Dear design office,

We supply gluing, handling and small assembly equipment to machine builders, who bolt it into their own cells. They now ask us for a floor-standing six-axis robot arm. We expect to sell 300 a year and can pay about 6,500 euros per arm, without cabinet.

The arm must carry 6 kg, with the load's centre up to 80 mm in front of the tool flange, and reach 0.95 m from its vertical axis to the wrist centre. We need at least 180°/s at the three main joints and 250°/s at the wrist joints. It should turn at least 300° on its base and bend its wrist at least 120° each way. It should return to a taught point within 0.1 mm.

Tools fit ISO 9409-1-31.5-4-M5. The foot is held by M12 screws on plinths with a top 320 mm square; the cable connection may overhang at the rear. Please stay below 65 kg, because our customers' workshop cranes are small.

Our cabinet exists. It runs on 220 V single phase, drives six servo motors with 2.2 kW in all, and its cable ends in a 16B heavy-duty hood. The arm must hold its pose when power fails and still know its position after three months unplugged.

Cells are dusty and sometimes splashed, so we ask for IP54. None of the arm's own cables may run outside it, where they catch on fixtures. Users will add an air hose and need a place to clamp it.

We know you have milling, turning, grinding, sheet metal, welding, printing and painting in house, and that you buy castings, forgings, extrusions, mouldings, rubber parts, gears and standard drives.

Kind regards,
Purchasing, cell equipment

## Design

**What the shoulder has to hold**

The worst static case is the arm stretched level with the load 80 mm beyond the flange. I divide the reach into 82 mm from the base axis J1 to the shoulder J2, 432 mm of upper arm, and a forearm whose wrist centre lies 420 mm forward of the elbow J3 and 132 mm above it. That is 82 + 432 + √(420² + 132²) = 954 mm. The flange adds 108 mm.

The load then hangs 432 + 440 + 108 + 80 = 1,060 mm from J2, which makes 6 × 9.81 × 1.06 = 62 N m. My mass estimates for the links add (5.2 × 0.20 + 7.9 × 0.45 + 4.8 × 0.78 + 2.5 × 0.87) × 9.81 = 103 N m. J2 must hold about 165 N m and J3, by the same sum, about 65. With the wrist bent square, J4 and J5 each see 6 × 9.81 × 0.188 = 11 N m from the load, and about 1 from the wrist itself.

Placing the shoulder on the base axis would lengthen the links by 82 mm and cost J2 another 5 N m for the load alone, so the shoulder stands forward.

**Drives**

Repeatability to 0.1 mm leaves little room for backlash. I buy strain wave reducers whose crossed roller bearings also carry the joints.

- J2: 750 W at 120:1 gives 2.39 × 120 = 287 N m before losses. I count on 200 rated and 430 peak, against 165. The reducer allows a mean load of 281.
- J3: 400 W at 80:1 gives 75 against 65; the reducer is rated 82.
- J4 and J5: 100 W each, 15 against 12.
- J6: 100 W at 50:1, held to the reducer's rated 7 N m, enough for the load 100 mm off its axis (5.9).
- J1 lifts no weight and only has inertia to turn. I estimate 17 kg m² stretched out, so its 300 N m peak gives about 18 rad/s².

The motors' brakes hold J2 with 3.2 × 120 = 384 N m, J3 with 120, J4 with 23, J5 with 26 and J6 with 16, all above the static loads. J4 and J5 are braked through their belts.

The J5 and J6 motors could sit at the elbow and drive the wrist through nested shafts and bevel gears. That brings them 0.31 and 0.44 m nearer to J2 and relieves it by only 0.68 × 9.81 × 0.75 = 5 N m, and it adds gears, bearings and shimming to every arm. At this price I put the motors at their joints. Three equal 100 W motors serve the wrist.

**Getting the cables through five joints**

Everything enters through one connector at the rear. A coaxial motor at J1 would block the centre, so its motor stands beside the axis and drives a hollow reducer by a 32:40 belt. The harness rises through an acetal tube of 29 mm bore; its five cables fill about 30% of it. J4 is built the same way, with a 15 mm bore for the wrist's four leads.

J2 could also be hollow, but with the same belt its 80 mm motor would reach 75 + 40 = 115 mm from the axis, 35 mm outside the 80 mm drum radius. Instead the J2 and J3 motors lie coaxially in their housings, and the cables cross in a rolling loop in a ring chamber round each reducer. One leg lies still in a guide, the other in the arm, and only the U between them moves. At J2 it moves half of 220°, or 122 mm at 63.5 mm radius. The chamber is 74.5 mm high, so the 10 mm trunk bends at 32 mm radius.

At J5 the J6 leads make one free turn round a hollow trunnion under the side cover.

**One arm on one side**

A forked upper arm would need a second bearing at each end and would shut in the motors. A single arm on the far side leaves both motor caps free. It is cranked inward, so the forearm runs in the plane of J1.

The price is a sideways moment. J1's torque reaches the arm through the back of the J2 hub and the J2 bearing. I make that back 9 mm thick, round the boss's root to 8 mm and the cable gate to 10 mm. At the elbow's hand opening I count only the flanks and the inner wall, about 1.3 × 10⁶ mm⁴. J2's full peak then gives 430,000 × 45 / 1.3 × 10⁶ = 15 MPa. J1's sideways moment bends this open section in its weaker direction, which I still have to work out. I expect the hub's back to be the more critical place, and it needs a strain test, up to a run into J1's stop at full speed.

**Castings at 300 a year**

Milling the base from solid would start from 284 × 284 × 204 mm, or 44 kg of aluminium. Die-casting tools would not pay back at this volume. Base, rear box, turret, upper arm, elbow, fork, wrist head, caps and cast covers are therefore sand cast in A356, with 1.2° draft, 2 mm of stock in cored bores and nominal walls of 5 to 8 mm in the main housings. Iron, about 2.6 times as heavy, loses here: J2 has 35 N m to spare, which 8 kg more at the elbow would use up.

The turntable sits over J1, where mass costs J2 nothing. I cast it in ductile iron, which keeps the plate 11 mm thick at the turret's screws; equal bending stiffness in aluminium needs about 15.

Motor flanges, neck and output disc are turned from 6061. Trunnion and tool flange are turned from C45. Flat covers, brackets and motor plates are laser cut, and so are the gaskets. One side cover fits both sides of the fork, and one hand cover fits three openings.

**Stops**

J1, J2 and J3 have steel stops with 5 mm polyurethane buffers, touched at least 1° past the travel. At J1 the peak torque gives 300 / 0.146 = 2.06 kN on a 16 × 13 mm pad, or 10 MPa. The block stands 24 mm deep in the rear box, and two 10 mm dowels pass the blow into the base.

**Putting it together**

The J1 reducer, tube and turntable go onto the base first, then the turret, screwed from below through holes in the deck that are plugged afterwards. Belt, motor and rear box follow. The J2 and J3 drives are built on the bench and slid in whole. The harness is led through as each link is added, and its contacts are clicked into the plugs after threading. Links are centred on pilots and clocked by dowels. J1 is zeroed with a gauge pin and the other joints with a 6 mm key in paired notches.

For service, the J2 and J3 motors come out under their caps with their flanges. The arm must be held first, because the brake comes out too. A prop can slip or be forgotten, so J2 and J3 each get a bolted lock, and a yellow label on the motor cap says to fit it first. The lock is a 6.35 mm steel plate with a 60 mm wide leg. It takes the place of the arm's hub cover, on the cover's four M4 threads. A 20 mm post on the leg ends in a 10 mm pin, which slips into a hole in the J2 stop bar, or into the open end of the dowel's hole in the J3 stop block. It fits with the upper arm upright and the elbow square; a dead joint is brought there on the crane with its brake released. J2 is the harder case: it puts 165 / 0.139 = 1,190 N on the pin and up to 165 / (4 × 0.045) + 1,190 / 4 = 1,210 N on a screw, which shears at about 3,700. Both locks come in the arm's box, so the model shows only their holes and the labels. The J1 belt is tensioned through the rear window with a spring gauge.

**Check against the brief**

- Payload: the drives hold it at rated torque at every joint; J3 is tightest, 65 of 75 N m. The reducers' tilting ratings, above all J2's under J1's peak and the harder blow of J1's stop, remain to be confirmed.
- Reach: met, 954 mm against 950.
- Speeds: to be tested with 6 kg at full reach. Motors and gearing allow 240, 210 and 270°/s at the main joints and 375, 300 and 600°/s at the wrist. These need 3,600 to 5,000 rpm, above the motors' rated 3,000, so less torque is available there.
- Travel: met, 340° at the base against 300°, and ±135° at the wrist against ±120°.
- Repeatability: to be tested.
- Tool flange: met, four M5 threads on a 31.5 mm circle, with a 40 mm spigot and a 20 mm centring bore. Plinth: met, the foot is 284 mm square on a 320 mm top, with eight holes for M12.
- Mass: about 55 kg by estimate, to be weighed.
- Supply and plug: met, 220 V, 2.2 kW of motors and a 16B housing.
- Holding on power failure: met, J3's brake is tightest with 120 N m against 65. Position memory: met; one 2.4 Ah cell at 0.3 mA lasts 8,000 h, about 11 months against three, and there are two.
- IP54: to be tested. Felt rings close the gaps at J2 and J3, and gaskets close the covers.
- Cables inside: met, through tubes at J1 and J4, ring chambers at J2 and J3 and under the side cover at J5. Hose: met, two M5 threads on the turret.
- Price: not costed; quotes for drives and castings and our own hours must be added up against the 6,500 euros before release. Sand castings, bought drives, shared covers and equal wrist motors serve it.

Weak spots that stay open: the trunks flex at about three diameters, so their life needs a rig test. If they fail it, the ring chambers must grow taller or the trunks thinner. A run into a stop at full speed flattens the buffer and may dent the casting. This one can't stay so, and the need is missed: the stops at J1, J2 and J3 must catch the arm at full speed with 6 kg. J1 alone brings ½ × 17 × 4.19² = 149 J, and to take that within the buffer's 5 mm needs 149 / 0.005 = 30 kN on average, against the 2.06 kN of its peak torque. Before release I have to work out a longer stroke for each stop and the force that its block, casting and reducer then bear, and prove the stops by running into them. The model doesn't have such stops yet. J4, J5 and J6 have no steel stops, so only the control's limits protect the leads at J4 and J5. Those two still need stops, J4's with a trailing dog because it turns 390°. J3 ends 84° down, because further on the wrist meets the shoulder. The J4 tube has only 0.5 mm round it, and its collar's pinch can fall to nothing at the limits of tolerance, so the collar must become thicker than its 2.04 mm. The J1, J4, J5 and J6 reducer faces must be matched to the supplier's drawings before patterns are made.

design.py (build123d, millimetres) builds the pieces and their assembly, and ends with product, the parts list, where each made piece names the folder of its shop programs. Its other words: bodies: what moves as one, the first standing still; joins: how the copies of a body hold; joints: a tree, each at 0 in the pose drawn; couples: gears, screws, belts and cables; cables: drawn only; order: each copy with the way it comes from, and how far; show: about six seconds of the product at work; stands: false if it is held, hung or bolted down; mounted: what a wall, door or bench holds; yearly: how many are made in a year; spec: the ratings, loads, sizes and flows of such a product; drives: what moves each axis; tools: tool points with their payload; tolerances: datums, sizes and fits that matter, by piece. Part 1 of 4:

FILE: design.py
"""Six-axis industrial robot arm: 954 mm reach, 6 kg payload. It faces -x; the upper arm stands on the +y side."""

import math
from collections import namedtuple
from functools import cache

from build123d import *


# ---------------------------------------------------------------- axes and pose
J2_X, J2_Z = -82, 340  # shoulder axis
ARM_L = 432  # J2 to J3
J4_Z = 132  # J3 to the forearm's axis
J5_X = -420  # J3 to the wrist centre
TOOL_L = 108  # wrist centre to the face of the tool flange
ARM_LEAN, FOREARM_RISE, WRIST_DROP = 18, 15.5, 43
J1_TRAVEL, J2_TRAVEL, J3_TRAVEL = (-170, 170), (-135, 85), (-84, 170)  # J2 from upright; J3 from square, down to where the wrist nears the shoulder
J4_TRAVEL, J5_TRAVEL, J6_TRAVEL = (-195, 195), (-135, 135), (-360, 360)
DRAFT = 1.2  # degrees, on all castings
LEAN = math.tan(math.radians(DRAFT))
LEAD = 0.5  # lead-in chamfer of seats and spigots
EDGE_BREAK = 0.4  # on the castings' cut edges that a hand meets; left out of the solids
SLIP = 0.04  # a spigot's play in its seat, off the spigot
STOCK = 2  # left in cored bores for machining
THIN, SHEET, PLATE = 1.9, 3.04, 6.35  # stock sheet
PILOT = 4  # a link's seat on its reducer's output
SEAL_T, SEAL_GAP, SEAL_INSET = 1, 0.8, 0.3  # the covers' nitrile gaskets: as cut, as squeezed, and how far they stand back
MARK_W, MARK_L = 6, 5  # zero notches: at a joint's zero a 6 mm key drops into the pair

# ---------------------------------------------------------------- screws
Thread = namedtuple("Thread", "pitch drill clear head key sink")
THREADS = {3: Thread(0.5, 2.5, 3.4, 5.5, 2.5, 6.5), 4: Thread(0.7, 3.3, 4.5, 7, 3, 8), 5: Thread(0.8, 4.2, 5.5, 8.5, 4, 10),
           6: Thread(1, 5, 6.6, 10, 5, 11), 8: Thread(1.25, 6.8, 9, 13, 6, 15), 10: Thread(1.5, 8.5, 11, 16, 8, 18)}
BUTTONS = {3: (5.7, 1.65, 2), 4: (7.6, 2.2, 2.5)}  # ISO 7380: head, height, key
Bolts = namedtuple("Bolts", "points m length grip button", defaults=[False])
Dowel = namedtuple("Dowel", "points d length sunk")  # ISO 2338, pressed so far into a reamed hole
DOWEL_GRIP, DOWEL_PLAY, DOWEL_SLIP = 0.02, 0.2, 0.1  # its own hole is reamed under size; the piece that it clocks is drilled, or reamed to a slip fit


def polar(r, angle):
    return r * math.cos(math.radians(angle)), r * math.sin(math.radians(angle))


def ring(d, n, start=0, x=0):
    return [(x + u, v) for u, v in (polar(d / 2, start + 360 * k / n) for k in range(n))]


def corners(u, v, x=0, y=0):
    return [(x + i * u, y + j * v) for i, j in ((1, 1), (-1, 1), (-1, -1), (1, -1))]


def mirrored(bolts):
    return bolts._replace(points=[(u, -v) for u, v in bolts.points])


def depths(bolts):
    """How deep the tap and the drill's full diameter go for these screws."""
    run_out = 1.7 * THREADS[bolts.m].pitch
    tap = round(bolts.length - bolts.grip + run_out, 1)
    return tap, round(tap + run_out, 1)


# ---------------------------------------------------------------- bought drives, all
Servo = namedtuple("Servo", "square corner length flange pilot boss shaft stub key plug bolts end")
SERVO_80 = Servo(80, 106, 122, 8, 70, 3, 19, 35, (6, 2.5), (24, 12), Bolts(ring(90, 4, 45), 6, 16, 8), Bolts([(0, 0)], 6, 16, 4))
SERVO_60 = Servo(60, 80, 118, 6, 50, 3, 14, 30, (5, 2), (20, 10), Bolts(ring(70, 4, 45), 4, 12, 6), Bolts([(0, 0)], 5, 12, 3))
SERVO_40 = Servo(40, 53, 95, 5, 30, 2.5, 8, 20, (3, 1.2), (14, 7), Bolts(ring(46, 4, 45), 3, 10, 5), Bolts([(0, 0)], 3, 8, 2.5, True))
PLUG_FROM_TAIL, PLUG_L, PLUG_GAP = 32, 20, 1  # two plugs side by side: power with brake, and encoder
TAIL_PLUG = (-16, -6, 12)  # the J6 motor has them on its end: from, to, height

# A reducer's flange stands on z = 0 and its output looks up. J2 and J3 have the faces of the usual size 32 and 25 units;
# the others have their sizes' ratings, with faces and bolt circles fitted to the limbs
Reducer = namedtuple("Reducer", "d flange rear_d rear front_d front out_d out cup_d cup bore fix drive pin")
J1_GEAR = Reducer(147, 11, 115, 32, 115, 20, 97, 25, 81, 2, 36, Bolts(ring(132, 12, 15), 5, 20, 11), Bolts(ring(72, 12), 5, 20, 12), Dowel([polar(36, 15)], 5, 16, 10))
J2_GEAR = Reducer(138, 12, 112, 6, 113, 41, 80, 46, 80, 28, 26, Bolts(ring(125, 12, 15), 6, 25, 12), Bolts(ring(55, 8), 10, 25, 12), Dowel([polar(34, 22.5)], 5, 16, 10))
J3_GEAR = Reducer(107, 10, 85, 6, 86, 33, 63, 38, 63, 22, 20, Bolts(ring(96, 8, 22.5), 5, 20, 10), Bolts(ring(42, 8), 8, 20, 10), Dowel([polar(26, 22.5)], 4, 14, 8))
J4_GEAR = Reducer(84, 7, 64, 28, 64, 15, 54, 20, 43, 2, 19, Bolts(ring(74, 12, 15), 3, 12, 7), Bolts(ring(42, 8), 4, 16, 10), Dowel([polar(21, 22.5)], 4, 14, 8))
J5_GEAR = Reducer(80, 7, 26, 4.5, 60, 12, 44, 17.5, 43, 7.5, 0, Bolts(ring(72, 8, 22.5), 3, 12, 7), Bolts(ring(30, 8), 3, 12, 6), Dowel([polar(15, 22.5)], 3, 8, 5))
J6_GEAR = Reducer(70, 7, 55, 6, 54, 28, 44, 32, 36, 18, 8, Bolts(ring(63, 8, 22.5), 3, 12, 7), Bolts(ring(31.5, 12, 15), 3, 12, 6), Dowel([(-7.5, 0)], 3, 8, 4.5))
Hollow = namedtuple("Hollow", "shaft end_d end pulley posts post_l tube_d tube_bore collar collar_t")
J1_HOLLOW = Hollow(44, 54, 39, Bolts(ring(45, 6), 4, 12, 7), Bolts([polar(49.5, a) for a in (60, 120, 240, 300)], 6, 14, PLATE), 20, 34, 29, 52, 1.9)
J4_HOLLOW = Hollow(24, 32, 39, Bolts(ring(25.5, 6), 3, 8, 3.5), Bolts([polar(27.5, a) for a in (90, 150, 210, 270)], 3, 8, SHEET), 22, 18, 15, 30, 2.04)
COLLAR = 2  # depth of the seat that traps a cable tube's collar on the reducer's output
J4_COLLAR_SEAT = J4_HOLLOW.collar + 0.1  # this seat centres and pinches its collar, so that the tube stands clear of the input shaft
Adapter = namedtuple("Adapter", "d t spigot hub bolts")
BESIDE_PLUG = 22.5  # a key reaches these screws past the motor's plug, so motor and flange come out under the cap
J2_ADAPTER = Adapter(111, 14, 90, 32, Bolts(ring(100, 4, BESIDE_PLUG), 5, 20, 14))
J3_ADAPTER = Adapter(84, 11, 67, 26, Bolts(ring(76, 4, BESIDE_PLUG), 4, 16, 11))
J6_ADAPTER = Adapter(54, 8, 40, 14, Bolts(ring(47, 4), 3, 12, 8))
SPIGOT_L, CORD, GLAND_W, GLAND_DEPTH = 5, 1.5, 2, 1.15  # O-ring on each motor flange
HUB_BACK = 8  # a wave generator's hub reaches so far into its motor flange

Belt = namedtuple("Belt", "pitch width teeth big small back land tooth")
J1_BELT = Belt(5, 15, 66, 40, 32, 1.17, 0.57, 2.06)  # HTD 5M
J4_BELT = Belt(3, 9, 60, 40, 28, 0.8, 0.38, 1.15)  # HTD 3M
J5_BELT = Belt(3, 9, 118, 24, 24, 0.8, 0.38, 1.15)
RIM, RIM_PLAY = 1, 0.5  # only the reducers' pulleys have flanges, so that a belt slides on over the motor's
J1_RELIEF = 1  # the J1 motor's pulley is so much narrower on its hub's side, where it runs under the reducer


def belt_layout(belt):
    """Pitch radii, the slant of the straight runs and the distance between the pulleys."""
    r1, r2 = (n * belt.pitch / (2 * math.pi) for n in (belt.big, belt.small))
    span, slant = belt.pitch * belt.teeth / 2, 0
    for _ in range(12):
        slant = math.asin((r1 - r2) / span)
        span = (belt.pitch * belt.teeth - r1 * (math.pi + 2 * slant) - r2 * (math.pi - 2 * slant)) / (2 * math.cos(slant))
    return r1, r2, slant, span


J1_SPAN, J4_SPAN, J5_SPAN = (belt_layout(b)[3] for b in (J1_BELT, J4_BELT, J5_BELT))
TENSION = 1.5  # a motor plate slides so far each way
J1_GATE, J4_GATE = 24, 14  # a gap in the plate lets it come off the harness
PULL_EYE = Bolts([(J1_SPAN + 41, 0)], 4, 6, 0)  # for the eye bolt of a spring gauge, which pulls the J1 belt tight through the rear window

# ---------------------------------------------------------------- hard stops: steel, with polyurethane buffers that lie flat on what meets them
OVERRUN, BUFFER_T = 1, 5  # a buffer is touched so many degrees past the joint's travel
STOP_X, STOP_SEAT, STOP_TOP, STOP_R, STOP_PLAY = (137.5, 165.5), 179, 220, 3.5, 0.1  # J1: it stands deep in a socket of the rear box, which takes the blow
STOP_BOLTS = Bolts([(156, 0)], 6, 40, 31)
STOP_PAD, STOP_PAD_X, STOP_BOSS = (16, 13), 146, (44, 40)
# J2 and J3 are stopped by the upper arm's flanks. A strike: how far along the arm, on which flank, and at what angle of the arm
J2_STRIKES = ((83, -1, J2_TRAVEL[0] - OVERRUN), (101, 1, J2_TRAVEL[1] + OVERRUN))
J3_STRIKES = ((-59, -1, OVERRUN - J3_TRAVEL[0]), (-73, 1, -OVERRUN - J3_TRAVEL[1]))
J2_BUFFER, J3_BUFFER = (26, 18), (26, 12)
BAR_X, BAR_Y, BAR_T, BAR_H, BAR_LIFT = (-56, 40), 107.5, 19.05, 36, 4.5  # J2: on the turntable; its nose is lifted over the J1 stop
BAR_BOLTS, BAR_DOWEL = Bolts([(-42, BAR_Y), (-10, BAR_Y)], 8, 45, BAR_H), Dowel([(-26, BAR_Y)], 10, 24, 10)
BAR_LOCK = (24, 33)  # hole for the pin of the J2 service lock: x, and height over the turntable. The J3 lock's pin uses the open end of its stop's dowel hole
J3_STOP_H, J3_STOP_BACK, J3_STOP_BOSS = 22, (-69, 101), (34, 50, 21)  # J3: on the elbow's far side
J3_STOP_BOLTS, J3_STOP_DOWEL = Bolts([(-60, -60), (-54, -88)], 8, 25, 13.5), Dowel([(-57, -74)], 10, 24, 12)

# ---------------------------------------------------------------- base
FOOT_W, FOOT_R, FOOT_T, FOOT_HOLE = 284, 45, 12, 13.5
FOOT_HOLES = corners(124, 95) + corners(95, 124)
FOOT_PINS = Dowel(corners(118, 118)[::2], 8, 16, 6)  # blind holes for the pins of the user's floor plate
ZERO_PIN = Dowel([polar(127, 28)], 6, 30, 10)  # at J1's zero a gauge pin drops through the turntable into the base
BASE_R, BASE_H, BASE_WALL = 124.5, 204, 8
DECK_Z, DECK_T, J1_SEAT = 190, 8, 192
J1_SEAT_R, DRIVER_HOLE, DRIVER_PLUG = 77, 12, (16, 2, 13)  # the plug's head, its height and the barb
PAD_X, PAD_W, PAD_WALL, PAD_STOCK = 134, 152, 12, 6
WINDOW_W, WINDOW_Z = 104, (44, 160)  # cable way into the rear box
GASKET_T, GASKET_GAP, SHIM_D = 1.5, 1, 8  # foam, squeezed down to a steel shim at each screw
HATCH_X, HATCH_R, HATCH_LAP, HATCH_DEPTH = 12, 110, 16, 5.5  # opening in the underside
HATCH_CIRCLE, HATCH_ANGLES = 236, (22.5, 77.5, 112.5, 157.5)  # each way from the rear; the second pair stands under the barrel's wall
HATCH_BOLTS = Bolts([p for a in HATCH_ANGLES for side in (1, -1) for p in ring(HATCH_CIRCLE, 1, side * a, HATCH_X)], 4, 8, THIN + GASKET_GAP, True)
BOX_X, BOX_W, BOX_Z, BOX_R, BOX_WALL, BOX_FLANGE = 181, 148, (21, 203), 5, 5, 8
BOX_MID, BOX_H = sum(BOX_Z) / 2, BOX_Z[1] - BOX_Z[0]
BOX_BOLTS = Bolts(corners(60, 58, 0, BOX_MID), 6, 20, BOX_FLANGE)
BOX_DOWELS = Dowel([(-38, 189), (38, 189)], 10, 20, 12)  # take the J1 stop's blow into the base
TERMINAL_T = 0.8
EARTH_BOLT = Bolts([(-60, BOX_MID - 30)], 4, 8, TERMINAL_T)
LID_BOLTS = Bolts(corners(65, 82, 0, BOX_MID), 4, 16, PLATE + GASKET_GAP, True)
SOCKET_Y, SOCKET_CUT = -30, (35, 86)  # heavy-duty bulkhead housing, size 16B
SOCKET_BOLTS = Bolts(corners(16, 51.5, SOCKET_Y, BOX_MID), 4, 10, 5)
BOARD_W, BOARD_H, BOARD_T, BOARD_AT, BOARD_POST = 50, 44, 1.6, (30, 136), 8
BOARD_HOLES = corners(21, 18)
BOARD_STUDS = Bolts([(BOARD_AT[0] + u, BOARD_AT[1] + v) for u, v in BOARD_HOLES], 3, 3, 0)
CELL_PLUGS, BACKUP_PLUGS, PLUG_H = ((-9, 14), (9, 14)), ((-11, -14), (0, -14), (11, -14)), 6  # JST PH headers
BOARD_BOLTS = Bolts(BOARD_STUDS.points, 3, 6, BOARD_T, True)
CELL_D, CELL_L, CELL_AT = 14.5, 50, (30, 66)  # ER14505
STRAP_T, STRAP_W, STRAP_IN, STRAP_FOOT, STRAP_R = 0.91, 24, 30, 13, 1
STRAP_END, STRAP_TAB, STRAP_TAB_W = CELL_L / 2 + 0.5, 9, 20
STRAP_BOLTS = Bolts([(CELL_AT[0] + k * 24, CELL_AT[1]) for k in (-1, 1)], 3, 4, STRAP_T, True)
J1_PLATE_Z = J1_SEAT - J1_GEAR.rear - J1_HOLLOW.post_l
J1_BELT_Z = J1_PLATE_Z + 10.5

# ---------------------------------------------------------------- turntable and turret
TABLE_R, TABLE_Z, TABLE_TOP = 135, 206, J1_SEAT + J1_GEAR.out
TABLE_HUB, TABLE_HUB_H, TABLE_SLIP = 70, 12, 0.15
TABLE_STEPS = ((76, 210), (59, TABLE_TOP - PILOT))  # room over the reducer
LUG_X, LUG_W = -154, 18
TURRET_BOLTS = Bolts(ring(170, 8, 22.5), 6, 20, TABLE_TOP - TABLE_Z)
TABLE_DOWEL = Dowel([(-85, 0)], 6, 16, TABLE_TOP - TABLE_Z)
STEP_R, STEP_H = 96, 15
COLUMN_R, COLUMN_X, TURRET_WALL = 80, (-10, 1), 6
ROOF_SLOPE, ROOF_CROWN, ROOF_CHAMFER = 27, 900, 13
BLOCK_X, BLOCK_W, BLOCK_Z = 112, 60, 289
BLOCK_BOLTS = Bolts([(100, -18), (100, 18)], 5, 6, 0)  # for the user's hoses
DRUM_R, DRUM_Y, DRUM_BORE = 80, (-85, 83), 73.5
J2_SEAT, J2_RING = 33, 13
J2_CAP_Y, J2_CAP_R, J2_CAP_CHAMFER = -118, 78, 10
J2_CAP_BOLTS = Bolts(ring(144, 4), 5, 20, 11 + SEAL_GAP)
CAP_WALL = 4.5

# ---------------------------------------------------------------- upper arm
ARM_R, ARM_WALL, ARM_PARTING = (80, 62), 6.5, 94.5
ARM_WAIST = ((64, 30), (45.5, 255), (48.5, 412))  # half widths along the arm
ARM_INNER, ARM_OUTER, ARM_CRANK, ARM_BACK = (86, 60), (134, 104), (88, 364), (150, 368)
ARM_EDGES = (7.5, 8.5)
ARM_FACE = (84.3, 58.3)  # machined faces at J2 and J3
J3_SEAT, J3_RING, J3_CHAMBER = 22, 13, 56
ARM_RIBS = (190, 270)
FLANK_PAD = (44, 12)  # length and wall of the flank behind each strike
FELT_T, J2_FELT, J3_FELT = 1.5, (149, 157), (113, 120)  # dust rings, squeezed 13% in the running gaps

# The harness crosses J2 and J3 in a rolling loop, in a ring chamber round the reducer
# One leg lies still in a guide on the reducer's flange, the other lies still in the arm's hub, and only the U between them travels.
TRUNKS = (10, 7, 3.5)  # power, encoders and earth, nested in this order from the outside of the U
CHAMBER_H, LEG_H, HUB_WALL = 74.5, 23, 5
Guide = namedtuple("Guide", "mid wall bore comb window bolts")  # radii; angles from the rear, downward
J2_GUIDE = Guide(63.5, 70, 72.5, -55, (-24, 14), Bolts(ring(125, 2), 4, 10, 3, True))
J3_GUIDE = Guide(48.7, 54.2, 55.6, 0, (-84, -33), Bolts(ring(97, 2, 90), 4, 10, 3, True))
GUIDE_PLAY, GUIDE_FLOOR, GUIDE_WINDOW = 0.3, 1.5, 28  # the floor lies so far over the flange's screw heads
COMB_L, COMB_H, COMB_GAP, COMB_GRIP = 8, 27, 1.5, 0.3  # the comb grips the still leg
CHANNEL_W, WINDOW_R, WINDOW_IN = 15.875, 20, 7  # the channel ends round at the comb; so does the window, about points this far inside the wall
Hub = namedtuple("Hub", "z along face gear seat guide boss root bore lid pad opening cover bolts exit gate hand clip")
ARM_HUBS = (Hub(0, 1, ARM_FACE[0], J2_GEAR, J2_SEAT, J2_GUIDE, 50, 8, DRUM_BORE, 136, 70, 80, 104, Bolts(ring(90, 4, 45), 4, 10, THIN + SEAL_GAP, True), -48, (-34, 8, 8), 122, (108, 12)),
            Hub(ARM_L, -1, ARM_FACE[1], J3_GEAR, J3_SEAT, J3_GUIDE, 40, 0, 56.5, 120, 61, 62, 84, Bolts(ring(71, 4, 45), 4, 10, THIN + SEAL_GAP, True), 42, (-10, 30, 22), 94, (94, 12)))
# The J3 hub stands 16 proud of the arm's back, to hold the U at three diameters' radius
CLIP_BOSS, CLIP_DROP = 14, 19  # the legs leave the hub along a tangent, through a gate, to a clip under a hand hole
GATE_R = 10  # rounds the J2 gate under the hub's back, which carries the arm's sideways moment to the boss
HAND_COVER, HAND_HOLE = (70, 60), (54, 44)
HAND_BOLTS = Bolts(corners(30, 25), 4, 10, THIN + SEAL_GAP, True)
ARM_EARTH = Bolts([(133, 12)], 4, 8, 2 * TERMINAL_T)  # beside the J2 clip

# ---------------------------------------------------------------- elbow
ELBOW_W, ELBOW_H, ELBOW_CHAMFER, ELBOW_X, ELBOW_WALL = 55, 57, 17, (-109, 80), 5.5  # half width and height
NOSE_R, NOSE_BLEND = 54, (-102, -84)
NECK_X, NECK_Y, NECK_KNEE, NECK_R = (-77, 62), -48, 38, 61
J3_FACE, J3_CAP_SEAT, J3_CAP_Y, J3_CAP_R, J3_CAP_CHAMFER, J3_OPENING = 57, -51, -119, 57, 7, 44
J3_CAP_BOLTS = Bolts(ring(101, 4), 4, 60, 51 + SEAL_GAP)
J3_CAP_BOSS = (11, 14)  # diameter and depth; keeps each of the cap's threads blind
J4_SEAT, J4_WALL = -101, 12
J4_PLATE_X = J4_SEAT + J4_GEAR.rear + J4_HOLLOW.post_l
J4_BELT_X = J4_PLATE_X - 10
BELT_HAND = (-56, 142)  # hand hole on the far side, to lay on the J4 belt and gauge its tension
REAR_DOME = ((0, 0), (0.2, 4), (8, 13), (16, 19.5), (26, 24))  # inset and height
REAR_BOLTS = Bolts(corners(40, 41, 0, J4_Z), 4, 12, 4 + SEAL_GAP)
JUNCTION, JUNCTION_Z = (60, 30, 18), J4_Z + 5
JUNCTION_BOLTS = Bolts([(-24, 0), (24, 0)], 3, 8, 5)
BRACKET_W, BRACKET_H, BRACKET_BEND = 89, 16, 3  # carries the junction block across the rear opening
BRACKET_TAB, BRACKET_TAB_Z, BRACKET_TAB_L = (-12, 27), 18.5, 51
BRACKET_BOLTS = Bolts([(-40, 0), (40, 0)], 3, 8, SHEET)

# ---------------------------------------------------------------- forearm and wrist
DISC_R, DISC_X = 54, (-110, -131)
TUBE_R, TUBE_BORE, TUBE_X, TUBE_FLANGE, TUBE_SPIGOT = 40, 33, -209, 9, 3
NECK_CIRCLE = 93
NECK_BOLTS = Bolts(ring(NECK_CIRCLE, 12, 15), 4, 16, TUBE_FLANGE)
LEAD_CLAMP_T, LEAD_CLAMP_GRIP, LEAD_CLAMP_SLIT = 8, 0.5, 1  # rubber disc in the neck that takes J4's twist off the wrist's plugs
WRIST_LEADS = (5.5, 5)  # power with brake, and encoder
LEAD_CLAMP_HOLES = list(zip(ring(24, 4), WRIST_LEADS * 2))
DISC_DOWEL, FORK_DOWEL = (Dowel([(side * NECK_CIRCLE / 2, 0)], 4, 10, 6) for side in (-1, 1))  # both on the far side
FORK_RING, FORK_R, FORK_H, FORK_W, FORK_REAR, FORK_BLEND = 52, 50, 42, 55, -234, -330
FORK_GAP, FORK_CROTCH, FORK_FLOOR = 37, -331, 42
FORK_ROOM = (-325, -225, 36)
J5_MOTOR_X, J5_BELT_Y = J5_X + J5_SPAN, -60
POCKET_R, CHANNEL_H, BAY_L, BAY_H, BAY_WINDOW = 41, 26, 36, 32.5, (-24, 29, 22)
J5_PLATE_BOLTS = Bolts(corners(18, 26, J5_MOTOR_X), 4, 8, SHEET)
COVER_T, COVER_H, COVER_WALL, COVER_REAR = 5, 16, 3.5, -236
BULGE_R, BULGE_W, BULGE_SLOPE = 37, 26, 6.5
RAMP_X = (-292, -268, -247)
COVER_BOLTS = Bolts([(J5_X - 45.5, 0), *corners(26, 37, -329), (-243, 31), (-243, -31)], 3, 10, COVER_T - 1 + SEAL_GAP, True)
BEARING, BEARING_GRIP = (30, 42, 7), 0.015  # 6806-2RS on a ground m5 journal
TRUNNION_D, TRUNNION_T, TRUNNION_PILOT, TRUNNION_BORE = 64, 4, 44, 24
TRUNNION_FLOAT = 0.12  # play of its pilot: the bearing brings it into line before its screws are tightened
TRUNNION_BOLTS = Bolts(ring(54, 4, 45, J5_X), 3, 8, TRUNNION_T)
HEAD_R, HEAD_W, HEAD_H, HEAD_X, HEAD_FACE = 49, 33.5, 39, (-66, 60), 35
HEAD_ROOM, HEAD_BORE_L, HEAD_EYE = (-22, 26, 32), 20, 38
HEAD_CHANNEL, HEAD_BOSS = (28.5, 20), (44.5, 10, 9)  # way of the J6 leads beside the motor; seat, length and width of their clip's boss
TAIL_OPENING = (46, 60)
TAIL_BOLTS = Bolts(corners(28.5, 32), 3, 8, THIN + SEAL_GAP, True)
TOOL_D, TOOL_RECESS = 52, 3
TOOL_SPIGOT, TOOL_SPIGOT_L, TOOL_CENTRE, TOOL_CENTRE_L, TOOL_PIN = 40, 4, 20, 5, 5  # ISO 9409-1-31.5-4-M5
TOOL_HOLES, TOOL_PIN_AT = Bolts(ring(31.5, 4, 45), 5, 8, 0), (31.5 / 2, 0)
TOOL_BOLTS = J6_GEAR.drive._replace(points=[J6_GEAR.drive.points[k] for k in (2, 3, 5, 6, 8, 9)])  # those between the tool's own holes
TOOL_T = TOOL_L + HEAD_X[0] - J6_GEAR.out

# Each pair of zero notches: the radius of their floor, and where they lie, counter-clockwise from the rear as seen from the near side
J2_MARK, J3_MARK, J4_MARK, J5_MARK, J6_MARK = (77, 270), (59, 345), 52, (46.5, 270), (24, 37.5)

# ---------------------------------------------------------------- cable clips, all
Clip = namedtuple("Clip", "d reach bolt")  # loop, its distance from the screw, and the screw
CLIP_W, CLIP_T = 12, 0.8
BASE_CLIP = Clip(25, 21, Bolts([(0, -45)], 4, 8, 2 * CLIP_T))
TURRET_CLIP = Clip(16, 19, Bolts([polar(62.5, 30)], 6, 14, 2 * CLIP_T))
ARM_CLIPS = [Clip(19, 17, Bolts([hub.clip], 4, 8, 2 * CLIP_T)) for hub in ARM_HUBS]
ELBOW_CLIP = Clip(25, 21, Bolts([(21, -44)], 3, 5, 2 * CLIP_T))
FORK_CLIP = Clip(13, 13, Bolts([(-340, 1)], 4, 6, 2 * CLIP_T))
WRIST_CLIP = Clip(13, 23.5, Bolts([(1, 23.5)], 3, 6, 2 * CLIP_T))


# ---------------------------------------------------------------- faces, each with z pointing out of the metal
def top(z, x=0):
    return Plane((x, 0, z), x_dir=(1, 0, 0), z_dir=(0, 0, 1))


def under(z, x=0):
    return Plane((x, 0, z), x_dir=(1, 0, 0), z_dir=(0, 0, -1))


def far(y, x=0, z=0):
    return Plane((x, y, z), x_dir=(1, 0, 0), z_dir=(0, 1, 0))


def near(y, x=0, z=0):
    return Plane((x, y, z), x_dir=(1, 0, 0), z_dir=(0, -1, 0))


def back(x, z=0):
    return Plane((x, 0, z), x_dir=(0, 1, 0), z_dir=(1, 0, 0))


def front(x, z=0):
    return Plane((x, 0, z), x_dir=(0, -1, 0), z_dir=(-1, 0, 0))


# ---------------------------------------------------------------- features that many pieces share
def outline(points):
    """A face through these corners; a third number rounds a corner."""
    face = Face(Wire.make_polygon([Vector(*p[:2]) for p in points]))
    for p in points:
        if len(p) > 2 and p[2]:
            face = face.fillet_2d(p[2], [min(face.vertices(), key=lambda v: math.dist((v.X, v.Y), p[:2]))])
    return face if face.normal_at().Z > 0 else -face


def oblong(w, h, r=0, x=0, y=0):
    return outline([(*p, r) for p in corners(w / 2, h / 2, x, y)])


def spun(profile):
    return Solid.revolve(Plane.XZ * outline(profile), 360, Axis.Z)


def turn(profile, plane=Plane.XY, mode=Mode.ADD, at=((0, 0),)):
    """Revolves a profile of (radius, height) about the plane's z, at each point."""
    solid = spun(profile)
    add([plane * Pos(*p) * solid for p in at], mode=mode)


def bore(plane, d, depth, lead=0, at=((0, 0),), above=0):
    mouth = [(d / 2, -lead), (d / 2 + lead, 0)] if lead else []
    turn([(0, -depth), (d / 2, -depth), *mouth, *([(d / 2 + lead, above)] if above or not lead else []), (0, above)], plane, Mode.SUBTRACT, at)


def tapped(plane, bolts, through=0):
    """Threads at their major diameter; blind ones end in the tap drill's point."""
    if through:
        return bore(plane, bolts.m, through, at=bolts.points)
    (tap, drill), r = depths(bolts), THREADS[bolts.m].drill / 2
    turn([(0, -drill - 0.6 * r), (r, -drill), (r, -tap), (bolts.m / 2, -tap), (bolts.m / 2, 0), (0, 0)], plane, Mode.SUBTRACT, bolts.points)


def cleared(plane, bolts, sink=0):
    """Clearance holes in the piece that lies on this face, with counterbores that reach sink above the heads' seats."""
    thread = THREADS[bolts.m]
    bore(plane.offset(bolts.grip), thread.clear, bolts.grip, at=bolts.points)
    if sink:
        bore(plane.offset(bolts.grip + sink), thread.sink, sink, at=bolts.points)


def reamed(plane, dowel):
    """A blind hole for a dowel; the pilot drill goes 1 deeper than the reamer."""
    r, pilot, depth = (dowel.d - DOWEL_GRIP) / 2, dowel.d / 2 - 0.1, dowel.sunk + 1
    turn([(0, -depth - 1 - 0.6 * pilot), (pilot, -depth - 1), (pilot, -depth), (r, -depth), (r, 0), (0, 0)], plane, Mode.SUBTRACT, dowel.points)


def pin_hole(plane, pin):
    """A blind hole into which a pin slips."""
    reamed(plane, pin._replace(d=pin.d + DOWEL_GRIP))


def pressed_through(plane, dowel, depth):
    bore(plane, dowel.d - DOWEL_GRIP, depth, at=dowel.points)


def mark_slot(r, angle):
    with BuildSketch() as slot:
        with PolarLocations(r + 1.5 * MARK_W, 1, angle):
            SlotOverall(3 * MARK_W, MARK_W)
    return slot.face()


def zero_mark(plane, r, angle, depth=MARK_L):
    prism(mark_slot(r, angle), plane, -depth, Mode.SUBTRACT)


def drafted(face, plane, up, down=0, mode=Mode.ADD):
    """Extrudes a face from a parting plane, with draft both ways."""
    halves = [Solid.extrude_taper(plane * face, plane.z_dir * h, DRAFT) for h in (up,) if h]
    halves += [Solid.extrude_taper(-(plane * face), plane.z_dir * -h, DRAFT) for h in (down,) if h]
    add(halves[0].fuse(*halves[1:]) if halves[1:] else halves[0], mode=mode)


def prism(face, plane, height, mode=Mode.ADD):
    extrude(plane * face, amount=abs(height), dir=plane.z_dir * math.copysign(1, height), mode=mode)


def gasket(outer, opening, bolts, ear=0):
    """A cover's gasket; with ear it reaches in round each screw."""
    with BuildPart() as seal:
        with BuildSketch() as shape:
            add(outer)
            add(opening, mode=Mode.SUBTRACT)
            with Locations(*bolts.points):
                if ear:
                    Circle(ear)
                Circle(THREADS[bolts.m].clear / 2, mode=Mode.SUBTRACT)
            add(outer, mode=Mode.INTERSECT)
        extrude(shape.sketch, amount=SEAL_T)
    return seal.part


def disc(r):
    return Face(Wire.make_circle(r))


def creases(part, inside=True):
    """The edges at which two faces meet in a sharp inside corner, or outside corner."""
    sides = {}
    for face in part.faces():
        for edge in face.edges():
            sides.setdefault(edge, []).append(face.normal_at(edge @ 0.45))
    return [e for e, n in sides.items() if len(n) == 2 and n[0].dot(n[1]) < 0.9 and part.is_inside(e @ 0.45 + (n[0] - n[1]).normalized() * 0.2) == inside]


def at_level(edges, axis, value):
    return [e for e in edges if all(abs(tuple(e.position_at(t))[axis] - value) < 1e-3 for t in (0, 0.4, 1))]


# ================================================================ base
def barrel_outline(inset, pad_x):
    with BuildSketch() as plan:
        Circle(BASE_R - inset)
        add(oblong(pad_x, PAD_W + 8 - 2 * inset, 0, pad_x / 2))
        fillet([v for v in plan.vertices() if abs(v.X - pad_x) < 0.1], 6)
        fillet([v for v in plan.vertices() if 50 < v.X < pad_x - 8 and abs(v.Y) > 50], 8)
    return plan.face()


@cache
def base_skin():
    with BuildPart() as skin:
        drafted(oblong(FOOT_W, FOOT_W, FOOT_R), top(0), FOOT_T)
        drafted(barrel_outline(0, PAD_X + PAD_STOCK), top(FOOT_T), BASE_H - FOOT_T)
        rim = BASE_R - BASE_WALL - LEAN * (BASE_H - FOOT_T)
        turn([(0, J1_SEAT + STOCK), (J1_SEAT_R, J1_SEAT + STOCK), (J1_SEAT_R + 2, DECK_Z), (rim - 1, DECK_Z, 4), (rim, BASE_H), (0, BASE_H)], mode=Mode.SUBTRACT)
        fillet(creases(skin.part), 4)
    return skin.part


@cache
def base_room():
    with BuildPart() as room:
        drafted(barrel_outline(BASE_WALL, PAD_X - PAD_WALL + 4), top(FOOT_T), DECK_Z - DECK_T - FOOT_T)
        fillet(at_level(room.edges(), 2, DECK_Z - DECK_T), 4)
        fillet(at_level(room.edges(), 2, FOOT_T), 2.5)
        turn([(0, 0), (HATCH_R, 0), (HATCH_R, FOOT_T + 3), (0, FOOT_T + 3)], top(0, HATCH_X))
        turn([(0, 0), (7, 0), (7, FOOT_T + 5, 3), (0, FOOT_T + 5)], mode=Mode.SUBTRACT, at=HATCH_BOLTS.points)  # keep the cover's threads blind
        r = J1_GEAR.rear_d / 2 - STOCK
        turn([(0, 170), (r, 170), (r, J1_SEAT + STOCK), (0, J1_SEAT + STOCK)])
    return room.part


def base_window(inset=0):
    return oblong(WINDOW_W - 2 * inset, WINDOW_Z[1] - WINDOW_Z[0] - 2 * inset, 12 - inset, 0, sum(WINDOW_Z) / 2)


def make_base():
    with BuildPart() as base:
        add(base_skin())
        add(base_room(), mode=Mode.SUBTRACT)
        prism(oblong(PAD_W + 20, BASE_H, 0, 0, BOX_Z[0] - 1 + BASE_H / 2), back(PAD_X), 10, Mode.SUBTRACT)  # seat of the rear box
        prism(base_window(), back(PAD_X), -PAD_WALL - 2, Mode.SUBTRACT)
        tapped(back(PAD_X), BOX_BOLTS, PAD_WALL + 2)
        reamed(back(PAD_X), BOX_DOWELS)
        pin_hole(top(BASE_H), ZERO_PIN)
        pin_hole(under(0), mirrored(FOOT_PINS))
        bore(top(J1_SEAT + STOCK), 2 * J1_SEAT_R + 4, STOCK)
        bore(top(J1_SEAT), J1_GEAR.rear_d, 14, LEAD)
        tapped(top(J1_SEAT), J1_GEAR.fix, J1_SEAT - DECK_Z + DECK_T)
        bore(top(J1_SEAT), DRIVER_HOLE, 12, at=TURRET_BOLTS.points)  # way for the driver to the turret's screws
        bore(under(0, HATCH_X), 2 * (HATCH_R + HATCH_LAP), HATCH_DEPTH)
        tapped(under(HATCH_DEPTH), HATCH_BOLTS)
        bore(top(FOOT_T), FOOT_HOLE, FOOT_T, at=FOOT_HOLES)
    return base.part


def make_base_cover():
    with BuildPart() as cover:
        with BuildSketch():
            with Locations((HATCH_X, 0)):
                Circle(HATCH_R + HATCH_LAP - 1)
        extrude(amount=THIN)
        cleared(top(0), HATCH_BOLTS)
    return cover.part


def make_base_gasket():
    with BuildPart() as gasket:
        with BuildSketch():
            with Locations((HATCH_X, 0)):
                Circle(HATCH_R + HATCH_LAP - 1)
                Circle(HATCH_R, mode=Mode.SUBTRACT)
        extrude(amount=GASKET_T)
        bore(top(GASKET_T), SHIM_D, GASKET_T, at=HATCH_BOLTS.points)
    return gasket.part


def box_opening():
    with BuildSketch() as opening:
        add(oblong(BOX_W - 2 * BOX_WALL - 1, BOX_H - 2 * BOX_WALL - 1, 0, 0, BOX_MID))
        for u, v in LID_BOLTS.points:
            add(oblong(24, 24, 5.5, u + math.copysign(4.5, u), v + math.copysign(4.5, v - BOX_MID)), mode=Mode.SUBTRACT)
        add(oblong(STOP_BOSS[0], 2 * STOP_BOSS[1], 4, 0, BOX_Z[1]), mode=Mode.SUBTRACT)  # boss round the stop block
        fillet([v for v in opening.vertices() if abs(v.X) > BOX_W / 2 - BOX_WALL - 1 or abs(v.Y - BOX_MID) > BOX_H / 2 - BOX_WALL - 1], 2.4)
    return opening.face()


@cache
def rear_box_skin():
    depth = BOX_X - PAD_X
    with BuildPart() as box:
        drafted(oblong(BOX_W + 1, BOX_H + 1, BOX_R, 0, BOX_MID), back(PAD_X), depth)
        drafted(box_opening(), back(BOX_X), 0, depth - BOX_FLANGE - 1.5, Mode.SUBTRACT)
        fillet(at_level(box.edges(), 0, PAD_X + BOX_FLANGE + 1.5), 1.4)
        drafted(base_window(), back(PAD_X + BOX_FLANGE + 1.5), 0, BOX_FLANGE + 1.5, Mode.SUBTRACT)
    return box.part


STOP_SLANT = 180 - J1_TRAVEL[1] - OVERRUN


def stop_half_width(x):
    """The block's faces lie parallel to the lug's as it meets them."""
    slant = math.radians(STOP_SLANT)
    return x * math.tan(slant) - (LUG_W / 2 + BUFFER_T) / math.cos(slant)


def stop_outline(play=0):
    half = [(x + k * play / 2, stop_half_width(x) + play / 2, STOP_R) for x, k in zip(STOP_X, (-1, 1))]
    return outline(half + [(x, -y, r) for x, y, r in half[::-1]])


def make_rear_box():
    with BuildPart() as box:
        add(rear_box_skin())
        cleared(back(PAD_X), BOX_BOLTS, 2)
        bore(back(PAD_X + BOX_FLANGE + 2), THREADS[BOX_BOLTS.m].sink, 2, at=EARTH_BOLT.points)
        tapped(back(PAD_X + BOX_FLANGE), EARTH_BOLT, BOX_FLANGE)
        tapped(back(BOX_X), LID_BOLTS)
        bore(back(PAD_X + BOX_FLANGE + 2), BOX_DOWELS.d + DOWEL_SLIP, BOX_FLANGE + 2, at=BOX_DOWELS.points)
        prism(stop_outline(STOP_PLAY), top(STOP_SEAT), STOP_TOP - STOP_SEAT, Mode.SUBTRACT)
        tapped(top(STOP_SEAT), STOP_BOLTS)
    return box.part


def make_lid_gasket():
    with BuildPart() as gasket:
        prism(oblong(BOX_W - 1, BOX_H - 1, BOX_R, 0, BOX_MID), top(0), GASKET_T)
        prism(box_opening(), top(0), GASKET_T, Mode.SUBTRACT)
        bore(top(GASKET_T), SHIM_D, GASKET_T, at=LID_BOLTS.points)
    return gasket.part


def make_connector_plate():
    with BuildPart() as plate:
        prism(oblong(BOX_W - 1, BOX_H - 1, BOX_R, 0, BOX_MID), top(0), PLATE)
        prism(oblong(*SOCKET_CUT, 2, SOCKET_Y, BOX_MID), top(0), PLATE, Mode.SUBTRACT)
        cleared(top(0), LID_BOLTS)
        tapped(top(PLATE), SOCKET_BOLTS, PLATE)
        for bolts in (BOARD_STUDS, STRAP_BOLTS):  # blind, from inside
            tapped(under(0), mirrored(bolts))
    return plate.part


def make_battery_strap():
    a, b, h, t, r = STRAP_IN / 2, STRAP_END, CELL_D, STRAP_T, STRAP_R
    half = [(a, h, r), (a, 0, r + t), (a + t + STRAP_FOOT, 0, 0), (a + t + STRAP_FOOT, t, 0), (a + t, t, r), (a + t, h + t, r + t)]
    tab = [(b, h, r), (b, h - STRAP_TAB, 0), (b + t, h - STRAP_TAB, 0), (b + t, h + t, r + t)]  # keeps the cells in lengthwise
    with BuildPart() as strap:
        for side, plane, width in ((half, near(STRAP_W / 2), STRAP_W), (tab, back(-STRAP_TAB_W / 2), STRAP_TAB_W)):
            prism(outline(side + [(-u, v, c) for u, v, c in side[::-1]]), plane, width)
        cleared(top(0), STRAP_BOLTS._replace(points=[(u - CELL_AT[0], 0) for u, _ in STRAP_BOLTS.points]))
    return strap.part


def make_battery_board():
    with BuildPart() as board:
        prism(oblong(BOARD_W, BOARD_H), top(0), BOARD_T)
        bore(top(BOARD_T), 3.2, BOARD_T, at=BOARD_HOLES)
    return board.part


def make_stop_block():
    with BuildPart() as block:
        prism(stop_outline(), top(0), STOP_TOP - STOP_SEAT)
        cleared(top(0), STOP_BOLTS, STOP_TOP - STOP_SEAT - STOP_BOLTS.grip)
    return block.part


def motor_plate(face, t, servo, span, slots, slot_m):
    with BuildPart() as plate:
        with BuildSketch():
            add(face)
            with Locations((span, 0)):
                Circle(servo.pilot / 2 + 0.1, mode=Mode.SUBTRACT)
            with Locations(*slots):
                SlotCenterToCenter(2 * TENSION, THREADS[slot_m].clear, mode=Mode.SUBTRACT)
        extrude(amount=t)
        tapped(top(t, span), servo.bolts, t)
    return plate.part


def make_j1_motor_plate():
    shape = outline([(-38, -53, 8), (36, -53, 8), (J1_SPAN + 38, -41, 8), (J1_SPAN + 46, 0, 20), (J1_SPAN + 38, 41, 8), (36, 53, 8), (-38, 53, 8)])
    with BuildPart() as plate:
        add(motor_plate(shape, PLATE, SERVO_80, J1_SPAN, J1_HOLLOW.posts.points, J1_HOLLOW.posts.m))
        bore(top(PLATE), J1_HOLLOW.tube_d + 6, PLATE)
        prism(oblong(50, J1_GATE, 0, -25), top(0), PLATE, Mode.SUBTRACT)
        for bolts in (BASE_CLIP.bolt, PULL_EYE):
            tapped(top(PLATE), bolts, PLATE)
    return plate.part


def make_j4_motor_plate():
    shape = outline([(-31, -18, 4), (-6, -33, 4), (8, -33, 4), (J4_SPAN + 20, -20, 4), (J4_SPAN + 20, 20, 4), (8, 33, 4), (-6, 33, 4), (-31, 18, 4)])
    with BuildPart() as plate:
        add(motor_plate(shape, SHEET, SERVO_40, J4_SPAN, J4_HOLLOW.posts.points, J4_HOLLOW.posts.m))
        bore(top(SHEET), J4_HOLLOW.tube_d + 4, SHEET)
        prism(oblong(40, J4_GATE, 0, -20), top(0), SHEET, Mode.SUBTRACT)
    return plate.part


def make_j5_motor_plate():
    shape = oblong(54, 2 * BAY_H - 2, 5)
    with BuildPart() as plate:
        add(motor_plate(shape, SHEET, SERVO_40, 0, [(u - J5_MOTOR_X, v) for u, v in J5_PLATE_BOLTS.points], J5_PLATE_BOLTS.m))
    return plate.part


def tube_profile(hollow, length):
    r, inner = hollow.tube_d / 2, hollow.tube_bore / 2
    return [(inner, -length), (r - LEAD, -length), (r, LEAD - length), (r, 0), (hollow.collar / 2, 0), (hollow.collar / 2, hollow.collar_t), (inner, hollow.collar_t)]


J1_TUBE_L = J1_GEAR.out + J1_GEAR.rear + J1_HOLLOW.post_l + PLATE
J4_TUBE_L = J4_GEAR.out + J4_GEAR.rear + J4_HOLLOW.post_l + SHEET


def make_j1_cable_tube():
    with BuildPart() as tube:
        turn(tube_profile(J1_HOLLOW, J1_TUBE_L))
    return tube.part


def make_j4_cable_tube():
    with BuildPart() as tube:
        turn(tube_profile(J4_HOLLOW, J4_TUBE_L))
    return tube.part


# ================================================================ turntable and turret
def bar_pad(margin=0):  # under the J2 stop bar
    return oblong(BAR_X[1] - BAR_X[0] + 2 + 2 * margin, BAR_T + 2 + 2 * margin, 4 + margin, sum(BAR_X) / 2, BAR_Y - 1)


@cache
def turntable_skin():
    rim, hub = TABLE_TOP - 1, TABLE_HUB + STOCK
    with BuildPart() as table:
        turn([(0, TABLE_Z), (TABLE_R, TABLE_Z), (TABLE_R - 0.3, rim, 4), (STEP_R + 4, rim), (STEP_R + 1, TABLE_TOP + STOCK), (hub + 1, TABLE_TOP + STOCK, 2),
              (hub, TABLE_TOP + TABLE_HUB_H), (0, TABLE_TOP + TABLE_HUB_H)])
        drafted(oblong(30, LUG_W, 2, LUG_X + 15), top(TABLE_Z), STOP_TOP - TABLE_Z)  # meets the stop block
        drafted(bar_pad(), top(rim - 1), TABLE_TOP + STOCK - rim + 1)
    return table.part


def make_turntable():
    hub, crown = TABLE_HUB - TABLE_SLIP / 2, TABLE_TOP + TABLE_HUB_H
    with BuildPart() as table:
        add(turntable_skin())
        turn([(hub, TABLE_TOP), (STEP_R + 5, TABLE_TOP), (STEP_R + 5, crown), (hub - LEAD, crown), (hub, crown - LEAD)], mode=Mode.SUBTRACT)
        for r, z in TABLE_STEPS:
            bore(under(TABLE_Z), 2 * r, z - TABLE_Z)
        bore(under(TABLE_STEPS[1][1]), J1_GEAR.out_d, TABLE_TOP - TABLE_STEPS[1][1], LEAD)
        bore(under(TABLE_TOP), J1_HOLLOW.collar + 0.4, COLLAR)
        bore(top(crown), J1_HOLLOW.tube_d, TABLE_HUB_H, 2)
        prism(bar_pad(4), top(TABLE_TOP), STOCK, Mode.SUBTRACT)
        tapped(top(TABLE_TOP), BAR_BOLTS, TABLE_TOP - TABLE_Z)
        cleared(top(TABLE_TOP), J1_GEAR.drive)
        cleared(under(TABLE_TOP), TURRET_BOLTS)
        for dowel in (TABLE_DOWEL, BAR_DOWEL, J1_GEAR.pin):
            pressed_through(top(crown), dowel, crown - TABLE_Z)
        bore(top(TABLE_TOP), ZERO_PIN.d, TABLE_TOP - TABLE_Z, at=ZERO_PIN.points)
    return table.part


def column(inset):
    """The turret's upright body: round, under a sloping crowned roof that runs into the drum."""
    slope = Plane((J2_X, 0, J2_Z), x_dir=(0, 1, 0), z_dir=Vector(1, 0, 0).rotate(Axis.Y, ROOF_SLOPE))
    with BuildPart() as body:
        with BuildSketch(top(TABLE_TOP + (STEP_H if inset else 4))):
            with Locations((sum(COLUMN_X) / 2, 0)):
                SlotCenterToCenter(COLUMN_X[1] - COLUMN_X[0], 2 * (COLUMN_R - inset))
        extrude(amount=280)
        with BuildSketch(slope.offset(-150)):
            with Locations((0, DRUM_R - 0.5 - ROOF_CROWN)):
                Circle(ROOF_CROWN - 1.1 * inset)
        extrude(amount=500, mode=Mode.INTERSECT)
        chamfer(body.faces().sort_by(Axis.Z)[-1].edges(), ROOF_CHAMFER - 0.4 * inset)
        prism(outline([(-200, J2_Z - 20), (J2_X, J2_Z - 20), (J2_X, J2_Z), (J2_X + 180 * math.tan(math.radians(ROOF_SLOPE)), J2_Z + 180), (-200, J2_Z + 180)]), near(100), 200, Mode.SUBTRACT)
    return body.part


def rear_block(inset):
    x, z = BLOCK_X - inset, BLOCK_Z - 2 * inset
    with BuildPart() as block:
        drafted(outline([(50, TABLE_TOP + (STEP_H if inset else 2.5)), (x, TABLE_TOP + (STEP_H if inset else 2.5), 3), (x, z, 4), (50, z)]), near(0), BLOCK_W / 2 - inset, BLOCK_W / 2 - inset)
    return block.part


@cache
def turret_skin():
    y0, y1 = DRUM_Y
    with BuildPart() as skin:
        turn([(0, y0), (DRUM_R, y0), (DRUM_R - y0 * LEAN, 0), (DRUM_R, y1), (0, y1)], far(0, J2_X, J2_Z))
        add(column(0))
        fillet(creases(skin.part), 3)
        turn([(0, TABLE_TOP), (STEP_R, TABLE_TOP), (STEP_R, TABLE_TOP + STEP_H, 3), (0, TABLE_TOP + STEP_H + 12)])
        fillet([e for e in creases(skin.part) if e.center().Z < TABLE_TOP + STEP_H + 8], 4)
        add(rear_block(0))
    return skin.part


@cache
def turret_room():
    y0, y1 = DRUM_Y
    axis, inner = far(0, J2_X, J2_Z), J2_GEAR.rear_d / 2 - STOCK
    with BuildPart() as room:
        turn([(0, y0), (DRUM_BORE, y0), (DRUM_BORE, J2_SEAT), (DRUM_BORE - STOCK, J2_SEAT), (DRUM_BORE - STOCK, y1), (0, y1)], axis)
        add(column(TURRET_WALL))
        add(rear_block(TURRET_WALL))
        turn([(0, TABLE_TOP), (TABLE_HUB - STOCK, TABLE_TOP), (TABLE_HUB - STOCK, TABLE_TOP + STEP_H + 1), (0, TABLE_TOP + STEP_H + 1)])
        turn([(inner, J2_SEAT - J2_RING), (DRUM_BORE + 2, J2_SEAT - J2_RING), (DRUM_BORE + 2, J2_SEAT + STOCK), (inner, J2_SEAT + STOCK)], axis, Mode.SUBTRACT)  # seat of the J2 reducer
        with BuildSketch(far(J2_SEAT - 11, J2_X, J2_Z)):  # web that ties the seat to the column; the trunks pass under it
            add(oblong(170, 135, 0, 100, -27))
            Circle(DRUM_BORE - 2, mode=Mode.SUBTRACT)
            with Locations((96, 4)):
                Circle(22, mode=Mode.SUBTRACT)
        extrude(amount=8, mode=Mode.SUBTRACT)
        turn([(0, y0), (8, y0), (7.5, y0 + 20, 4), (0, y0 + 20)], axis, Mode.SUBTRACT, J2_CAP_BOLTS.points)
    return room.part


TURRET_DOWEL_DEPTH = TABLE_DOWEL.length - TABLE_DOWEL.sunk + 1

def make_turret():
    with BuildPart() as turret:
        add(turret_skin())
        add(turret_room(), mode=Mode.SUBTRACT)
        bore(under(TABLE_TOP), 2 * TABLE_HUB, STEP_H + 1, LEAD)
        tapped(under(TABLE_TOP), TURRET_BOLTS)
        r = (TABLE_DOWEL.d + DOWEL_PLAY) / 2
        turn([(0, -TURRET_DOWEL_DEPTH - 0.6 * r), (r, -TURRET_DOWEL_DEPTH), (r, 0), (0, 0)], under(TABLE_TOP), Mode.SUBTRACT, TABLE_DOWEL.points)
        bore(far(DRUM_Y[1], J2_X, J2_Z), 2 * DRUM_BORE, DRUM_Y[1] - J2_SEAT - STOCK)  # round the cable guide
        bore(far(J2_SEAT + STOCK, J2_X, J2_Z), J2_GEAR.d + 4, STOCK)
        bore(far(J2_SEAT, J2_X, J2_Z), J2_GEAR.rear_d, J2_RING, LEAD)
        tapped(far(J2_SEAT, J2_X, J2_Z), J2_GEAR.fix, J2_RING)
        tapped(far(J2_SEAT, J2_X, J2_Z), TURRET_CLIP.bolt, J2_RING)
        tapped(near(DRUM_Y[0], J2_X, J2_Z), J2_CAP_BOLTS)
        tapped(top(BLOCK_Z), BLOCK_BOLTS)
        zero_mark(far(DRUM_Y[1], J2_X, J2_Z), J2_MARK[0], -J2_MARK[1])
    return turret.part


Cap = namedtuple("Cap", "r0 r1 height edge bolts")
J2_CAP = Cap(DRUM_R, J2_CAP_R, DRUM_Y[0] - J2_CAP_Y, J2_CAP_CHAMFER, J2_CAP_BOLTS)
J3_CAP = Cap(J3_CAP_R, J3_CAP_R - 1.5, J3_CAP_SEAT - J3_CAP_Y, J3_CAP_CHAMFER, J3_CAP_BOLTS)
NOTCH_L = 8


def cap_skin(cap):
    """A motor cap: it stands on z = 0."""
    with BuildPart() as skin:
        turn([(0, 0), (cap.r0, 0), (cap.r1, cap.height - cap.edge, 4), (cap.r1 - cap.edge, cap.height, 3), (0, cap.height)])
    return skin.part


def cap_room(cap):
    (r0, r1, height, edge, bolts), w = cap, CAP_WALL
    boss = THREADS[bolts.m].sink / 2 + 3
    with BuildPart() as room:
        turn([(0, 0), (r0 - w, 0), (r1 - w, height - edge - w / 2, 4), (r1 - edge - w / 2, height - w, 4), (0, height - w)])
        turn([(0, 0), (boss, 0), (boss + 1.3 * LEAN * height, height), (0, height)], mode=Mode.SUBTRACT, at=bolts.points)
        fillet([e for e in creases(room.part, False) if e.center().Z > 1], 2.5)
    return room.part


def cap_notches(cap):
    with BuildSketch() as notches:
        with PolarLocations(cap.bolts.points[0][0] + NOTCH_L / 2, len(cap.bolts.points)):
            SlotCenterToCenter(NOTCH_L, THREADS[cap.bolts.m].sink)
    return notches.faces()


def motor_cap(cap):
    with BuildPart() as cover:
        add(cap_skin(cap))
        add(cap_room(cap), mode=Mode.SUBTRACT)
        for notch in cap_notches(cap):  # one for each screw head
            prism(notch, top(cap.bolts.grip - SEAL_GAP), cap.height, Mode.SUBTRACT)
        cleared(top(-SEAL_GAP), cap.bolts)
    return cover.part


def make_j2_cap():
    return motor_cap(J2_CAP)


def make_j3_cap():
    return motor_cap(J3_CAP)


def cap_gasket(cap):
    return gasket(disc(cap.r0 - SEAL_INSET), disc(cap.r0 - CAP_WALL), cap.bolts, THREADS[cap.bolts.m].sink / 2 + 2)


def make_j2_cap_gasket():
    return cap_gasket(J2_CAP)


def make_j3_cap_gasket():
    return cap_gasket(J3_CAP)


def adapter_profile(adapter, servo):
    r, s, t, pilot, hole = adapter.d / 2, (adapter.spigot - SLIP) / 2, adapter.t, servo.pilot / 2, adapter.hub / 2 + 2
    g0, end = t + 1, t + SPIGOT_L - 0.2
    return [(hole, servo.boss + 0.5), (pilot, servo.boss + 0.5), (pilot, LEAD), (pilot + LEAD, 0), (r, 0), (r, t), (s, t), (s, g0), (s - GLAND_DEPTH, g0),
            (s - GLAND_DEPTH, g0 + GLAND_W), (s, g0 + GLAND_W), (s, end - LEAD), (s - LEAD, end), (hole, end)]


def motor_flange(adapter, servo):
    with BuildPart() as flange:
        turn(adapter_profile(adapter, servo))
        tapped(under(0), servo.bolts)
        cleared(under(adapter.t), adapter.bolts)
    return flange.part


def make_j2_motor_flange():
    return motor_flange(J2_ADAPTER, SERVO_80)


def make_j3_motor_flange():
    return motor_flange(J3_ADAPTER, SERVO_60)


def make_j6_motor_flange():
    return motor_flange(J6_ADAPTER, SERVO_40)


# ================================================================ upper arm
@cache
def arm_plan(inset):
    """Waisted between two round hubs."""
    with BuildSketch() as plan:
        with BuildLine():
            flanks = [ThreePointArc(*[(side * (w - inset), z) for w, z in ARM_WAIST]) for side in (1, -1)]
            Line(flanks[0] @ 0, flanks[1] @ 0)
            Line(flanks[0] @ 1, flanks[1] @ 1)
        make_face()
        for hub, r in zip(ARM_HUBS, ARM_R):
            with Locations((0, hub.z)):
                Circle(r - inset)
        fillet([v for v in plan.vertices() if 5 < v.Y < ARM_L - 5], 130 + inset)
    return plan.face()


def half_width(z):
    return max(p.X for edge in arm_plan(0).edges() for p in edge.find_intersection_points(Axis((0, z, 0), (1, 0, 0))))


def inner_face(z):
    """The y of the arm's cranked face, on the reducers' side."""
    return ARM_INNER[0] + (ARM_INNER[1] - ARM_INNER[0]) * (z - ARM_CRANK[0]) / (ARM_CRANK[1] - ARM_CRANK[0])


def arm_body(inset):
    """The arm is cranked toward the elbow."""
    (z0, z1), (z2, z3) = ARM_CRANK, ARM_BACK
    inner, outer = [y + inset for y in ARM_INNER], [y - inset for y in ARM_OUTER]
    side = outline([(inner[0], -100), (inner[0], z0, 200), (inner[1], z1, 200), (inner[1], ARM_L + 100), (outer[1], ARM_L + 100), (outer[1], z3, 100), (outer[0], z2, 400), (outer[0], -100)])
    with BuildPart() as body:
        if inset:
            prism(arm_plan(inset), near(150), 100)
        else:
            drafted(arm_plan(0), near(ARM_PARTING), 42, 50)
        prism(side, back(-100), 200, Mode.INTERSECT)
        for way, radius in zip((-1, 1), ARM_EDGES):
            faces = [f for f in body.faces() if f.normal_at().Y * way > 0.9]
            edges = [e for f in faces for e in f.edges()]
            fillet([e for e in edges if sum(e.is_same(o) for o in edges) == 1], max(radius - inset, 3))
    return body.part


def hub_levels(hub):
    """Where the reducer's output bears on the hub, and where the screw heads do."""
    return hub.seat + hub.gear.out, hub.seat + hub.gear.out + hub.gear.drive.grip


def chamber_levels(hub):
    """Floor and ceiling of the cables' ring chamber."""
    floor = hub.seat + hub.gear.flange + hub.gear.fix.m + GUIDE_FLOOR
    return floor, floor + CHAMBER_H


def hub_plane(hub, y):
    """Looks away from the reducer, with x along the arm."""
    return Plane((0, y, hub.z), x_dir=(0, 0, hub.along), z_dir=(0, 1, 0))


def clip_seat(hub):
    return hub_plane(hub, chamber_levels(hub)[1] - CLIP_DROP)


def clip_boss(hub, margin=0):
    (start, side), end = hub.clip, hub.clip[0] if hub.z else ARM_EARTH.points[0][0]
    return oblong(end - start + CLIP_BOSS + 2 * margin, CLIP_BOSS + 2 * margin, CLIP_BOSS / 2 + margin - 1, (start + end) / 2, side)


def hand_bolts(hub):
    return HAND_BOLTS._replace(points=[(u + hub.hand, v) for u, v in HAND_BOLTS.points])


def cover_pad(hub):
    with BuildSketch() as pad:
        Circle(hub.pad + 0.5)
        add(oblong(HAND_COVER[0] + 3, HAND_COVER[1] + 3, 6, hub.hand))
        add(oblong(hub.hand, HAND_COVER[1] + 3, 0, hub.hand / 2))
        fillet([v for v in pad.vertices() if v.X < hub.pad and abs(v.Y) > 1], 12)
    return pad.face()


def chamber_profile(hub, mouth, stock=0):
    """The ring chamber, as cut or as cored."""
    inner, outer, ceiling = hub.boss + stock, hub.bore - stock, chamber_levels(hub)[1] - stock
    return [(inner, mouth), (outer, mouth), (outer, ceiling), (inner, ceiling, max(hub.root - stock, 0))]


def hub_gate(hub):
    """Opens the ring chamber between two angles. Its side runs out to a third, which at J3 keeps it inside the cover pad's wall."""
    (start, end, outlet), r, ceiling = hub.gate, hub.bore + 2 * HUB_WALL, chamber_levels(hub)[1]
    with BuildPart() as gate:
        prism(outline([(0, 0), polar(r, start), polar(r, (start + outlet) / 2), polar(r, outlet), polar(hub.bore, end)]), hub_plane(hub, ceiling), -LEG_H)
        bore(hub_plane(hub, ceiling), 2 * hub.guide.mid, LEG_H)
        if hub.root:
            fillet(ShapeList(at_level(gate.edges(), 1, ceiling)).sort_by(SortBy.LENGTH)[:2], GATE_R)
    return gate.part
